**Kick-off: one-litre leakproof food storage container**

People who carry lunch to work, and keep leftovers in the refrigerator, want one rectangular box for both. The boxes they have leak soup into bags, stain, or crack.

**Targets**
- 200,000 boxes a year.
- Holds at least 1 litre to the brim.
- Closed, it fits within 190 x 155 x 85 mm, the space in a lunch bag.
- Weighs no more than 500 g empty.
- Full of soup, it doesn't drip in an hour on its side or upside down.
- Three more full boxes can stand on it in the refrigerator without sliding off.
- Works from −20 °C in the freezer to food at 100 °C. Warm food will be shut in and chilled.
- Tomato, vinegar, salt and dishwasher detergent must not mark it.
- Whatever needs separate washing comes out by hand.
- At each place where the user presses to shut it, one thumb does it with 15 to 40 N. Opening takes 10 to 25 N, so that it neither springs open in a bag nor defeats weak hands.
- Lasts five years at two closings a day.
- Food contact to Regulation (EC) No 1935/2004.

**Cost**
Factory cost of no more than 5 dollars, packed. Material is likely to be the largest share, so every gram needs a reason.

**Our works**
We press metal kitchenware and mould its rubber parts. Besides the tools for the box itself, the tool room can build only one multi-stage die for small parts. Assembly staff can load fixtures, but nobody can adjust boxes one by one.

---

**What the box has to resist**

A full box is about 1.1 kg of food plus its own weight, say 1.5 kg. Three on top press on the lid with 3 x 1.5 x 9.81 = 44 N, taken as 45 N. Upside down, the food pushes on the lid with only 11 N. On its end, the soup stands about 150 mm deep, which is 1.5 kPa at the lowest edge. These loads are small. The hard parts are an even seal round a rectangle, and a latch that snaps the same way on every box without adjustment.

**A litre in thin sheet**

Bare aluminium would be marked by dishwasher detergent and salt, and tinplate rusts at any scratch. I take 304 stainless steel.

A folded tub with welded corners needs four seams ground and polished, so I deep draw the body in one piece. That sets its proportions. Using the whole 85 mm of height would make the body about 79 mm deep, five times its corner radius at the floor, which is the most I want to draw. I stay at 69 mm. The rim measures 168 x 135 mm, the mouth 151.6 x 118.6 mm inside, and the walls lean 2 degrees. The mean section is about 16,300 mm², so 16,300 x 68.5 gives 1.1 L. The depth is 3.5 corner radii at the mouth and 4.4 at the floor. The bottom radius is 6.75 mm inside, over 13 thicknesses.

Body and lid in 0.5 mm sheet weigh about 340 g. In 0.7 mm they would weigh 476 g, and the latches would take the box over 500 g. Sheet of 0.6 mm would pass on weight, but adds 68 g a box, or nearly 14 tonnes of steel a year. The cost aim decides for 0.5 mm, and shape has to supply the stiffness: a step round the wall, a folded rim, and a raised panel in the lid.

**Sealing on top of the rim**

A plug seal inside the mouth would depend on the width of a thin drawn tub, which varies. A face seal on top of the rim lets the lid sit 0.5 mm off on any side. So the rim gets a raised band with a sealing land on top, and a ledge 4.4 mm lower. The lid's skirt overlaps the band by 3 mm before the gasket is squeezed, which centres the lid.

The gasket is 40 Shore A food silicone, since it stays soft in the freezer and stands boiling food. It sits in a 4.5 mm channel under the lid's border. Its back is 4.9 mm wide and grips by 0.2 mm a side, without glue, so it comes out for washing. Below the back, one tapered lip leans inward. Pressure in the box gets behind the lip and pushes it onto the land.

The gasket is 6.5 mm high and is squeezed by 1.3 mm, or 20%. I estimate that it pushes back with 125 N dry and 50 N wet, to be tested. Over a seal line of 517 mm, even 50 N is about 0.1 N/mm. The soup's 1.5 kPa on a lip some 3 mm wide makes less than 0.005 N/mm.

**A plug to let air in**

Warm food shut in tight and chilled makes a vacuum. Air alone, shut in at 100 °C and chilled to 5 °C, loses a quarter of its pressure, and 25 kPa over the mouth's 17,600 mm² is 440 N. Steam from hot soup condenses as well, and can more than double that. The lid would be pulled onto its stop, and might stick or buckle.

So the lid has an 8 mm vent beside its panel, and a silicone plug that stays out until the food is cold. Even if the box drew in 1.1 L of air within a minute, the air would pass the vent's 50 mm² at 0.4 m/s, which takes less than 1 Pa. If the plug is left in, even a full vacuum under its whole 11 mm head adds only 0.1 x 95 = 9.5 N to its grip. It should still come out by its tongue, which has to be tried, and that frees the lid.

The plug's 8.4 mm stem is wedged in a collar 2 mm deep, turned down from the sheet so that no thin edge cuts the silicone. Soup at 1.5 kPa pushes on it with less than 0.1 N. Its head is 2 mm high and stays 0.5 mm below the top of the panel, clear of a box stacked above.

**Four latches from one die**

Two latches would cost less, but each would carry 62 N of gasket push, and two whole sides would rely on the lid's stiffness. With four, each carries 31 N and every side is held in its middle. One multi-stage die means one flap for long and short sides, 60 mm long. Its wire is 79 mm long, so that its feet still lie on the 79 mm straight of a short side.

Each flap is 0.7 mm quarter-hard 304 strip. It has a curl round the hinge wire, a web, a hook that steps in under the body's rolled rim, and a tab. The roll, 2.5 mm across, gives the hook a smooth catch and hides the cut edge. The tab's end is about three times as far from the pivot as the hook. It stands nearly 7 mm off the wall, 2 mm of which comes from the step. A 40 N thumb at the tip bends the web over the rim with 40 x 18.6 = 744 N·mm. Over a section of 60 x 0.7²/6 = 4.9 mm³ that is 152 MPa, and the strip yields at 515 MPa.

**Where the snap comes from**

A ridge on the hook, 0.45 mm high, has to pass under the roll. Something must give. If the gasket were the spring, its 125 N over 1.3 mm is about 96 N/mm. A high point of 0.38 mm would then add 36 N, or 9 N a flap, and less than half of that wet. The snap would also change as the rubber ages.

So I make the hinge wire the spring, and give the lid a hard stop. The lid's rolled edge meets the body's ledge 0.1 mm below the latched position. From there the ridge still needs 0.28 mm, which the wire gives. The wire is 2.4 mm across in a 2.7 mm bore, and bowed. Made with a 0.7 mm bow, it is held at 0.3 mm by the curl. As a simple beam over 60 mm it has about 70 N/mm, which makes 28 N at 0.4 mm. I count on 25 N, and the flap doesn't rattle. Further travel works against the welded feet, at an estimated 150 N/mm. The peak is 25 + 0.28 x 150 = 67 N.

The bending moment is then about 25 x 60/4 + 42 x 68/8 = 732 N·mm. Over 1.36 mm³ that is 540 MPa. Annealed wire would set, so it is half-hard 304, which yields at 760 MPa. A 2.0 mm wire would have half the stiffness and peak at about 12 + 0.28 x 72 = 32 N. Pressing the gasket down to the stop takes 34 N a latch, so the snap would hang on the rubber again.

**Holding the snap without adjustment**

The gap from pivot to hook decides the snap, so the tools gauge it. The wire's feet stand on the lid's rolled edge, which sets their height for welding. The flap's curl is closed round its wire in a die that restrikes the ridge in the same stroke. I expect a scatter of about 0.13 mm.

**Making and assembly**

The body takes three draws and the lid two. Both are then restruck, trimmed, curled at the edge and polished. The lid's trimming tool also pierces the vent and turns its collar down, and the collar's edge is polished smooth. The flap comes from the progressive die with its curl still open as a U. The wire comes from a wire former. The gasket is compression moulded, with a loose core plate for the groove behind its lip. The plug needs only a plain two-part mould. No piece is a catalogue part; I buy coil, strip, wire and silicone.

Assembly runs in this order:
1. Lay a wire in each flap and close the curl.
2. Stand the feet on the lid's edge, against the skirt, and spot weld both. The welds need no hole in the lid.
3. Clean the welds and passivate.
4. Press in the gasket and the plug.
5. Set the lid on a body, latch it, and test for leaks.

**Check against the brief**

- Capacity: met, 1.1 L against 1 L.
- Closed size: met, 172 x 139 x 75 mm over the flap curls, within 190 x 155 x 85 mm.
- Empty mass: met, 415 g of 500 g.
- No drips: to be tested. Upside down, each latch carries 34 N and its wire gives about 0.06 mm of the 1.3 mm squeeze.
- Stacking: met by calculation. The upper box stands on the panel, inside a border 2.5 mm higher. The 45 N spreads over the 367 mm round the panel's foot and bends the 20 mm field to about 59 MPa. Even trebled at the edge of the vent, that is 177 MPa, and annealed 304 yields at 205 MPa or more.
- −20 to 100 °C: the materials stand it, but freezing soup swells by 9%, and would lift the lid of a brim-full box: **missed** until the body gets a fill line 6 mm below the rim. The plug must also stay out until the soup is frozen, or the squeezed air would lift the lid. Chilling warm food: met with the plug out, **missed** with it left in. Pulling the plug then frees the lid, but the vacuum may already have buckled it. What the lid stands has to be worked out and tried; if that is too little, the plug must give way to a valve that opens by itself. Either one adds a place to leak.
- Marking: 304 suits these foods; to be tested in the dishwasher.
- Washing by hand: met, the gasket and the plug pull out, by a lip 1.5 mm proud of the field and an 8 mm tongue.
- Thumb force: **missed on the light side**. I estimate 9 to 22 N to close and 8 to 18 N to open when dry, depending on friction, and as little as 6 N to close when wet. A higher ridge would help, but the wire has only 0.3 mm to give, and steeper flanks would work mostly against the gasket, which pushes less when wet. The latch needs a stiffer wire, a shorter tab and flanks to suit, with enough bore in the curl and bow in the wire for the ridge to pass even at the high end of the scatter; the sizes have to be worked out against the wire's yield, then tried wet and dry.
- Five years: to be tested, 3,650 closings.
- Food contact: to be tested.
- Cost: not costed, so the 5 dollars aren't shown; material, work and packing have to be priced before release. The 0.5 mm sheet, the seamless body and the single flap serve it.
- One small-parts die: met, the flap's; the wire former's tools have to be agreed with the works. No adjustment: **missed**, since the 0.13 mm scatter round 0.28 mm goes past the wire's 0.3 mm. The reworked latches must allow for it, then be proved on the first run.
- 200,000 a year: not shown; the time for 1.6 million spot welds has to be worked out.

Some weak spots stay open. The corners rely on the channel's stiffness; their lift has to be worked out against the squeeze. Until the curl and wire are reworked, a box at the high end of the scatter needs more than the wire's 0.3 mm and will close hard. The lid's rolled edge leaves a hairline seam that can hold dirt, as does the body's; both must be sealed, or opened enough to rinse. The welding electrode has little room in the channel, and needs a tip slimmer than 4.5 mm. Empty bodies nest, but their 2 degree walls can wedge, so they need spacers. The plug is loose while food chills, and can be lost; it needs a strap to the lid.

**Too light a snap, too tight a lid**

The model that follows has the plug, but no reworked latches, fill line or valve that opens by itself. The latches, the fill line and the pricing hold up its release, and so does the trial of the lid with the plug left in.

design.py (build123d, millimetres) builds the pieces and their assembly, and ends with product, the parts list, where each made piece names the folder of its shop programs.

FILE: design.py
"""Stainless food box."""
from math import atan, degrees, hypot, radians, sin, tan

from build123d import *


# Body. Sections run round the four corner centres; _R sizes are radii from there.
LENGTH, WIDTH, HEIGHT, CORNER = 168, 135, 69, 28
SHEET = 0.5
DRAFT, BOTTOM_FILLET = 2, 7
STEP_DROP, STEP_HIGH, STEP_WIDE, STEP_FILLET = 17, 3.5, 2, 3
LAND, LEDGE, LEDGE_DROP = 4.2, 4, 4.4  # the sealing land, and the ledge outside it, set low to centre the lid
BEND, ROLL = 1, 2.5  # inside radius of the rims' bends; diameter of their rolled edges
BODY_ROLL_TURN, LID_ROLL_TURN = 305, 275  # rolled shut, against the ledge and the skirt
CORE_L, CORE_W = LENGTH - 2 * CORNER, WIDTH - 2 * CORNER
LAND_R = CORNER - LEDGE
MOUTH_R = LAND_R - LAND
ROLL_R, ROLL_Z = CORNER - ROLL / 2, HEIGHT - LEDGE_DROP - ROLL / 2  # middle of the roll that the flaps catch

# Lid, with its top at z = 0
LID_HIGH, BORDER, FIELD_DROP, LID_EDGE = 10, 5.5, 5, 2.6
LID_PLAY = 0.5  # round the land, which the skirt overlaps by 3 before the gasket is squeezed
PANEL_L, PANEL_W, PANEL_CORNER = 106, 71, 5
PANEL_HIGH, PANEL_SLOPE, PANEL_FILLET = 2.5, 3.5, 2
SKIRT_R = LAND_R + LID_PLAY + SHEET
CHANNEL_R = SKIRT_R - BORDER + SHEET
VENT, VENT_X, COLLAR = 8, 66, 2  # lets air in while food chills; in the field, between panel and channel

GASKET_H, RIBS, RIB_W, RIB_H, RIB_PITCH = 6.5, 3, 0.8, 0.7, 1.5
SEAL_H, SEAL_IN, SEAL_LEAN, SEAL_TAPER = 3.5, 3.2, 47, 20  # a leaning lip that bends on the land
SEAL_FILLET, SEAL_KNEE = 0.4, 1
GRIP = 0.2  # its back is wedged by so much on each wall of the channel
GASKET_W = BORDER - 2 * SHEET + 2 * GRIP
# The vent's plug is wedged by GRIP too. Its head stays 0.5 below the panel's top, clear of a stacked box.
PLUG_W, PLUG_TONGUE, PLUG_H, PLUG_GAP, PLUG_DEEP, PLUG_LEAD = 11, 8, 2, 0.8, 3, 0.5
SQUEEZE = 1.3  # the lid's travel when latched, against about 125 N dry and 50 N wet
LID_Z = HEIGHT + GASKET_H + SHEET
FULL_PRESS = LID_Z - LID_HIGH - (HEIGHT - LEDGE_DROP)  # the lid's edge meets the ledge, 0.1 below latched

# Hinge wire, with the pivot on the x axis and the lid's skirt toward +y. Its feet stand on the lid's rolled edge,
# which sets their height for welding, and end where the corners of a short side begin.
WIRE, STAND_OFF, WIRE_DROP, CRANK, NECK, FOOT, END_PLAY = 2.4, 2.8, 5.1, 45, 1, 3.5, 0.5
FOOT_T, FOOT_W, FOOT_BLEND = 0.4 * WIRE, 1.96 * WIRE, 1.2 * WIRE
CRANK_RISE = STAND_OFF - WIRE / 2
PIVOT_R, PIVOT_Z = SKIRT_R + STAND_OFF, LID_Z - WIRE_DROP
# The wire is the latch's spring. Its middle is bowed up and bears on the top of the curl, its ends on the bottom.
# The curl holds it at BOW with 25 N, and the flap can be drawn down by BOW with 70 N.
BOW, FREE_BOW = 0.3, 0.7

# Flap, hanging from the same axis: curl, web, hook with its ridge, tab, lip with its bead
FLAP_L, STRIP, HOOK_IN = 60, 0.7, 4.8
CURL_TURN, CURL_START = 290, 180  # stamped as a U, then closed round the wire
TAB, TAB_FLARE, TAB_CORNER, LIP, LIP_TURN, LIP_FILLET = 11, 10, 12, 7.5, 25, 3
EMBOSS_L, EMBOSS_SLOPE, EMBOSS_FILLET = 42, 45, 0.4
BEAD_IN, BEAD_W, BEAD_H = 2.5, 1.5, 0.4  # a grip for the thumb
# With the lid pressed onto its stop, the ridge still stands 0.28 behind the body's roll: it passes only by springing the wire.
RIDGE_IN, RIDGE_W, RIDGE_H = 1.3, 0.7, 0.45
CATCH, LEAD_IN = 35, 25  # slopes of the ridge's flanks
CURL_R = (WIRE + BOW + STRIP) / 2
HOOK_DROP = hypot(PIVOT_R - ROLL_R, PIVOT_Z - SQUEEZE - ROLL_Z) + ROLL / 2
BOW_ANGLE = degrees(atan(2 * BOW / FLAP_L))
LATCHED, RAISED = 10.4, -191  # degrees from plumb at which the web meets the body's rim, and the lid's border
SWUNG_OUT = (80, 70, 85, 70)  # front, right, back, left


def plan(r, core_l=CORE_L, core_w=CORE_W):
    """The outline at radius r from the corner centres."""
    with BuildSketch() as outline:
        RectangleRounded(core_l + 2 * r, core_w + 2 * r, r)
    return outline.sketch


def sheet_ring(points, fillets, roll=0, core=(CORE_L, CORE_W)):
    """A ring of sheet whose middle line runs through points (radius, z), and may end in a roll."""
    with BuildPart() as ring:
        with BuildSketch(Plane.XZ.shift_origin((core[0] / 2, 0, 0))):
            with BuildLine():
                line = FilletPolyline(points, radius=fillets)
                if roll:
                    JernArc(line @ 1, line % 1, (ROLL - SHEET) / 2, roll)
            trace(line_width=SHEET)
        sweep(path=plan(points[0][0], *core).wire())
    return ring.part


def make_body(flange=0):
    """With a flange, the edge stands out flat by so much, as it does before it is rolled."""
    half, slope = SHEET / 2, tan(radians(DRAFT))
    upper_r, upper_z = MOUTH_R + half - STEP_DROP * slope, HEIGHT - STEP_DROP
    lower_r, lower_z = upper_r - STEP_WIDE, upper_z - STEP_HIGH
    floor_r = lower_r - lower_z * slope
    flat_r, ledge_z = floor_r - BOTTOM_FILLET - BEND, HEIGHT - LEDGE_DROP - half
    wall = [(flat_r, half), (floor_r, half), (lower_r, lower_z), (upper_r, upper_z)]
    rim = [(MOUTH_R + half, HEIGHT - half), (LAND_R - half, HEIGHT - half), (LAND_R - half, ledge_z),
           (ROLL_R + flange, ledge_z)]
    fillets = [BOTTOM_FILLET] + 2 * [STEP_FILLET] + 3 * [BEND + half]
    with BuildPart() as body:
        extrude(plan(flat_r), SHEET)  # flat floor
        add(sheet_ring(wall + rim, fillets, 0 if flange else -BODY_ROLL_TURN))
    return body.part


def make_lid(flange=0):
    half = SHEET / 2
    field_z, edge_z = -FIELD_DROP - half, half - LID_HIGH
    flat_r, panel_z = CHANNEL_R - 3 * BEND, field_z + PANEL_HIGH
    core = PANEL_L - 2 * PANEL_CORNER, PANEL_W - 2 * PANEL_CORNER
    top_r, foot_r = PANEL_CORNER - PANEL_FILLET, PANEL_CORNER + PANEL_SLOPE + PANEL_FILLET
    slope = [(top_r, panel_z), (PANEL_CORNER, panel_z), (PANEL_CORNER + PANEL_SLOPE, field_z), (foot_r, field_z)]
    border = [(flat_r, field_z), (CHANNEL_R - half, field_z), (CHANNEL_R - half, -half), (SKIRT_R - half, -half),
              (SKIRT_R - half, edge_z), (SKIRT_R + LID_EDGE - ROLL / 2 + flange, edge_z)]
    with BuildPart() as lid:
        with BuildSketch(Plane.XY.offset(panel_z)):  # raised panel
            add(plan(top_r, *core))
        with BuildSketch(Plane.XY.offset(field_z)):  # sunken field
            add(plan(flat_r))
            add(plan(foot_r, *core), mode=Mode.SUBTRACT)
        extrude(amount=half, both=True)
        add(sheet_ring(slope, PANEL_FILLET, core=core))
        add(sheet_ring(border, BEND + half, 0 if flange else LID_ROLL_TURN))  # a channel from below
        with Locations((VENT_X, 0, field_z)):  # vent, with its collar turned down
            Cylinder(VENT / 2 + SHEET, COLLAR - half, align=(Align.CENTER, Align.CENTER, Align.MAX))
            Cylinder(VENT / 2, 2 * COLLAR, mode=Mode.SUBTRACT)
    return lid.part


def make_gasket():
    outer_r, back_z = SKIRT_R - SHEET + GRIP, GASKET_H - RIB_H
    tip = Vector(-SEAL_IN, SEAL_FILLET) - Vector(SEAL_FILLET / sin(radians(SEAL_TAPER / 2)), 0).rotate(Axis.Z, SEAL_LEAN)
    knee = 0, tip.Y - tip.X * tan(radians(SEAL_LEAN - SEAL_TAPER / 2))
    root = tip.X + (SEAL_H - tip.Y) / tan(radians(SEAL_LEAN + SEAL_TAPER / 2)), SEAL_H
    with BuildPart() as gasket:
        with BuildSketch(Plane.XZ.shift_origin((CORE_L / 2 + outer_r, 0, 0))):
            with BuildLine():  # back and lip
                FilletPolyline(knee, (0, back_z), (-GASKET_W, back_z), (-GASKET_W, SEAL_H), root, tip,
                               radius=[SEAL_KNEE] + 5 * [SEAL_FILLET], close=True)
            make_face()
            with Locations((-GASKET_W / 2, back_z)), GridLocations(RIB_PITCH, 0, RIBS, 1):
                SlotOverall(2 * RIB_H, RIB_W, rotation=90)  # ribs that seal on the channel's roof
        sweep(path=plan(outer_r).wire())
    return gasket.part


def make_plug():
    """The vent's plug, with the lid's field at z = 0 and a tongue to pull toward +y."""
    with BuildPart() as plug:
        with BuildSketch(Plane.XY.offset(PLUG_GAP)), Locations((0, PLUG_TONGUE / 2)):
            SlotOverall(PLUG_W + PLUG_TONGUE, PLUG_W, rotation=90)
        extrude(amount=PLUG_H - PLUG_GAP)
        with BuildSketch():
            Circle(PLUG_W / 2)
        extrude(amount=PLUG_GAP)  # the tongue stands clear of the field by this, for a fingernail
        with BuildSketch():
            Circle(VENT / 2 + GRIP)
        extrude(amount=-PLUG_DEEP)
        chamfer(plug.edges().sort_by(Axis.Z)[0], PLUG_LEAD)
    return plug.part


def make_hinge_wire():
    elbow_x = FLAP_L / 2 + END_PLAY
    knee_x = elbow_x + CRANK_RISE / tan(radians(CRANK))
    neck_x = knee_x + NECK
    with BuildPart() as half:
        with BuildLine():
            FilletPolyline((-WIRE, 0), (elbow_x, 0), (knee_x, CRANK_RISE), (neck_x, CRANK_RISE), radius=WIRE)
        with BuildSketch(Plane.YZ.offset(-WIRE)):
            Circle(WIRE / 2)
        sweep()
        with BuildSketch(Plane.YZ.offset(neck_x)), Locations((CRANK_RISE, 0)):
            Circle(WIRE / 2)
        with BuildSketch(Plane.YZ.offset(neck_x + FOOT_BLEND)) as foot, Locations((STAND_OFF - FOOT_T / 2, 0)):
            SlotOverall(FOOT_W, FOOT_T, rotation=90)
        loft()
        extrude(foot.sketch, FOOT)
    with BuildPart() as wire:
        add(Pos(0, 0, BOW / 2) * Rot(0, BOW_ANGLE, 0) * half.part)
        split(bisect_by=Plane.YZ)
        mirror(about=Plane.YZ)
    return wire.part


def make_flap(curl=CURL_TURN, ridge_slopes=(CATCH, LEAD_IN)):
    """With less curl, the rest of it stands out straight, as it does before the wire is in."""
    half = STRIP / 2
    heel, toe = Vector(-CURL_R, -HOOK_DROP - half), Vector(HOOK_IN, -HOOK_DROP - half)
    knee = toe + Vector(0, -TAB).rotate(Axis.Z, -TAB_FLARE)
    tip = knee + Vector(0, -LIP).rotate(Axis.Z, -TAB_FLARE - LIP_TURN)
    tab_plane = Plane.XZ.rotated((-TAB_FLARE - LIP_TURN / 2, 0, 0))
    hook_plane, lip_plane = Plane.XY.offset(toe.Y), Plane.XZ.rotated((-TAB_FLARE - LIP_TURN, 0, 0))
    tab_plane.origin = lip_plane.origin = (0, tip.X, tip.Y)
    with BuildPart() as flap:
        with BuildSketch(Plane.YZ):
            with BuildLine():
                web = FilletPolyline(tip, knee, toe, heel, (-CURL_R, 0), radius=[LIP_FILLET] + 2 * [STRIP + half])
                eye = JernArc(web @ 1, web % 1, CURL_R, -curl)
                if curl < CURL_TURN:
                    PolarLine(eye @ 1, CURL_R * radians(CURL_TURN - curl), direction=eye % 1)
            trace(line_width=STRIP)
        extrude(amount=FLAP_L / 2, both=True)
        with BuildSketch(tab_plane), Locations((0, -half * sin(radians(LIP_TURN / 2)))):  # round corners
            RectangleRounded(FLAP_L, FLAP_L, TAB_CORNER, align=(Align.CENTER, Align.MIN))
        extrude(amount=FLAP_L, both=True, mode=Mode.INTERSECT)
        for middle, y, width, height, slopes in ((hook_plane, RIDGE_IN, RIDGE_W, RIDGE_H, ridge_slopes),
                                                 (lip_plane, BEAD_IN, BEAD_W, BEAD_H, 2 * [EMBOSS_SLOPE])):
            near, far = (height / tan(radians(slope)) for slope in slopes)
            for side, mode in ((half, Mode.ADD), (-half, Mode.SUBTRACT)):  # embossed ridge and bead
                with BuildSketch(middle.offset(side)), Locations((0, y + (far - near) / 2)):
                    SlotOverall(EMBOSS_L + near + far, width + near + far)
                with BuildSketch(middle.offset(side + height)), Locations((0, y)):
                    SlotOverall(EMBOSS_L, width)
                loft(ruled=True, mode=mode)
                fillet(flap.edges(Select.LAST).filter_by(middle), EMBOSS_FILLET)
    return flap.part


if __name__ == "__main__":
    body, lid, gasket, plug = make_body(), make_lid(), make_gasket(), make_plug()
    wire, flap = make_hinge_wire(), make_flap()
    pivots = [Rot(0, 0, 90 * n) * Pos(0, -core / 2 - PIVOT_R, PIVOT_Z) for n, core in enumerate(2 * [CORE_W, CORE_L])]
    swung = [pivot * Rot(-angle, 0, 0) for pivot, angle in zip(pivots, SWUNG_OUT)]
    assembly = Compound(children=[
        Location((0, 0, 0)) * body,  # Body-1
        Location((0, 0, LID_Z)) * lid,  # Lid-1
        Location((0, 0, HEIGHT)) * gasket,  # Gasket-1
        Location((VENT_X, 0, LID_Z - FIELD_DROP)) * plug,  # Plug-1
        *[place * wire for place in pivots],  # Hinge wire
        *[place * flap for place in swung],  # Flap
    ])

    steel = {"material": "stainless steel 304", "finish": "stainless steel"}
    sides = ["front flap", "right flap", "back flap", "left flap"]
    flaps, wires = ([f"{name}-{n}" for n in (1, 2, 3, 4)] for name in ("Flap", "Hinge wire"))
    shut = {side: angle + LATCHED for side, angle in zip(sides, SWUNG_OUT)}
    sprung = {"lid": -FULL_PRESS, **{side + ".slide": -BOW for side in sides}}  # while the ridges pass the roll
    product = {
        "name": "Stainless food box with a four-flap lid",
        "yearly": 200000,
        "pieces": {
            "Body": {"folder": "body", **steel},
            "Lid": {"folder": "lid", **steel},
            "Gasket": {"folder": "gasket", "material": "silicone", "finish": "#3c2220 plastic"},  # dark brown silicone
            "Plug": {"folder": "plug", "material": "silicone", "finish": "#3c2220 plastic"},
            "Hinge wire": {"folder": "hinge_wire", **steel},  # half-hard drawn 304, which yields at 760 MPa
            "Flap": {"folder": "flap", **steel, "set": True},  # quarter-hard 304, which yields at 515 MPa
        },
        "bodies": {"body": ["Body-1"], "lid": ["Lid-1", *wires], "gasket": ["Gasket-1"], "plug": ["Plug-1"],
                   **{side: [copy] for side, copy in zip(sides, flaps)}},
        "joins": [[copy, "Lid-1", "weld"] for copy in wires],  # a spot weld at each foot
        "joints": [
            # Unlatched, the lid lifts right off; below 0 it squeezes the gasket.
            {"name": "lid", "type": "slide", "on": "body", "moves": "lid", "at": [0, 0, HEIGHT], "axis": [0, 0, 1],
             "range": [-FULL_PRESS, 80], "loose": True},
            {"name": "gasket", "type": "slide", "on": "lid", "moves": "gasket", "at": [0, 0, HEIGHT], "axis": [0, 0, -1],
             "range": [0, 40], "after": {"lid": 80}, "comes_out": True, "holds_by": ["Gasket-1", "Lid-1"]},
            {"name": "plug", "type": "slide", "on": "lid", "moves": "plug", "at": [VENT_X, 0, LID_Z - FIELD_DROP],
             "axis": [0, 0, 1], "range": [0, 20], "comes_out": True, "holds_by": ["Plug-1", "Lid-1"]},
            # A flap turns on its wire, stiffly enough to stay where it is put, and slides down as the wire springs.
            # The closing flap itself draws the lid down and springs the wire, as its ridge rides under the roll
            *[{"name": side, "type": "turn-slide", "on": "lid", "moves": side, "at": list(pivot.position),
               "axis": [0, 0, 1], "about": list(pivot.x_axis.direction),
               "range": {"slide": [-BOW, 0], "turn": [angle + RAISED, shut[side]]},
               "after": {"lid": -FULL_PRESS, side + ".slide": -BOW}, "holds_by": [copy, pin]}
              for side, pivot, angle, copy, pin in zip(sides, pivots, SWUNG_OUT, flaps, wires)],
        ],
        "springs": [{"copy": pin, "from": ["lid", list((pivot * Pos(CORE_W / 2, CRANK_RISE, 0)).position)],
                     "to": [side, list(pivot.position)]} for side, pin, pivot in zip(sides, wires, pivots)],
        "stops": [{"joint": "lid", "at": -FULL_PRESS, "between": ["Lid-1", "Body-1"]},
                  *[{"joint": side + ".turn", "at": shut[side], "between": [copy, "Body-1"]} for side, copy in zip(sides, flaps)]],
        "order": [
            *[{"group": side, "steps": [
                {"put": [pin]},
                {"put": [copy], "path": [list(place.z_axis.direction * 2 * WIRE), list(place.y_axis.direction * -15)]}]}
              for side, pin, copy, place in zip(sides, wires, flaps, swung)],
            {"group": "lid", "steps": [
                {"put": ["Lid-1"]},
                *[{"put": ["@" + side], "from": list(-pivot.y_axis.direction), "travel": 15} for side, pivot in zip(sides, pivots)],
                {"put": ["Gasket-1"], "from": [0, 0, -1], "travel": 20},
                {"put": ["Plug-1"], "from": [0, 0, 1], "travel": 10}]},
            {"put": ["Body-1"]},
            {"put": ["@lid"], "from": [0, 0, 1], "travel": 30},
        ],
        "carries": [{"on": ["Body-1"], "newtons": 15}, {"on": ["Lid-1"], "newtons": 45}],  # its food; three full boxes on top
        "spec": {"grams": 415, "loads": [{"joint": sides[0] + ".turn", "newtons": 40}]},  # a firm thumb on a tab; all four are alike
        "show": [
            {"move": {"lid": 80}, "seconds": 0.8},
            {"move": {"gasket": 40, "plug": 20}, "seconds": 0.6},
            {"move": {"gasket": 0, "plug": 0}, "seconds": 0.6},
            {"move": {"lid": 0}, "seconds": 0.8},
            {"move": sprung, "seconds": 0.2},
            {"move": {side + ".turn": shut[side] for side in sides[0::2]}, "seconds": 0.7},
            {"move": {side + ".turn": shut[side] for side in sides[1::2]}, "seconds": 0.7},
            {"move": {**dict.fromkeys(sprung, 0), "lid": -SQUEEZE}, "seconds": 0.6},
            {"move": sprung, "seconds": 0.2},
            {"move": {side + ".turn": 0 for side in sides}, "seconds": 0.8},
            {"move": dict.fromkeys(sprung, 0), "seconds": 0.2},
        ],
    }
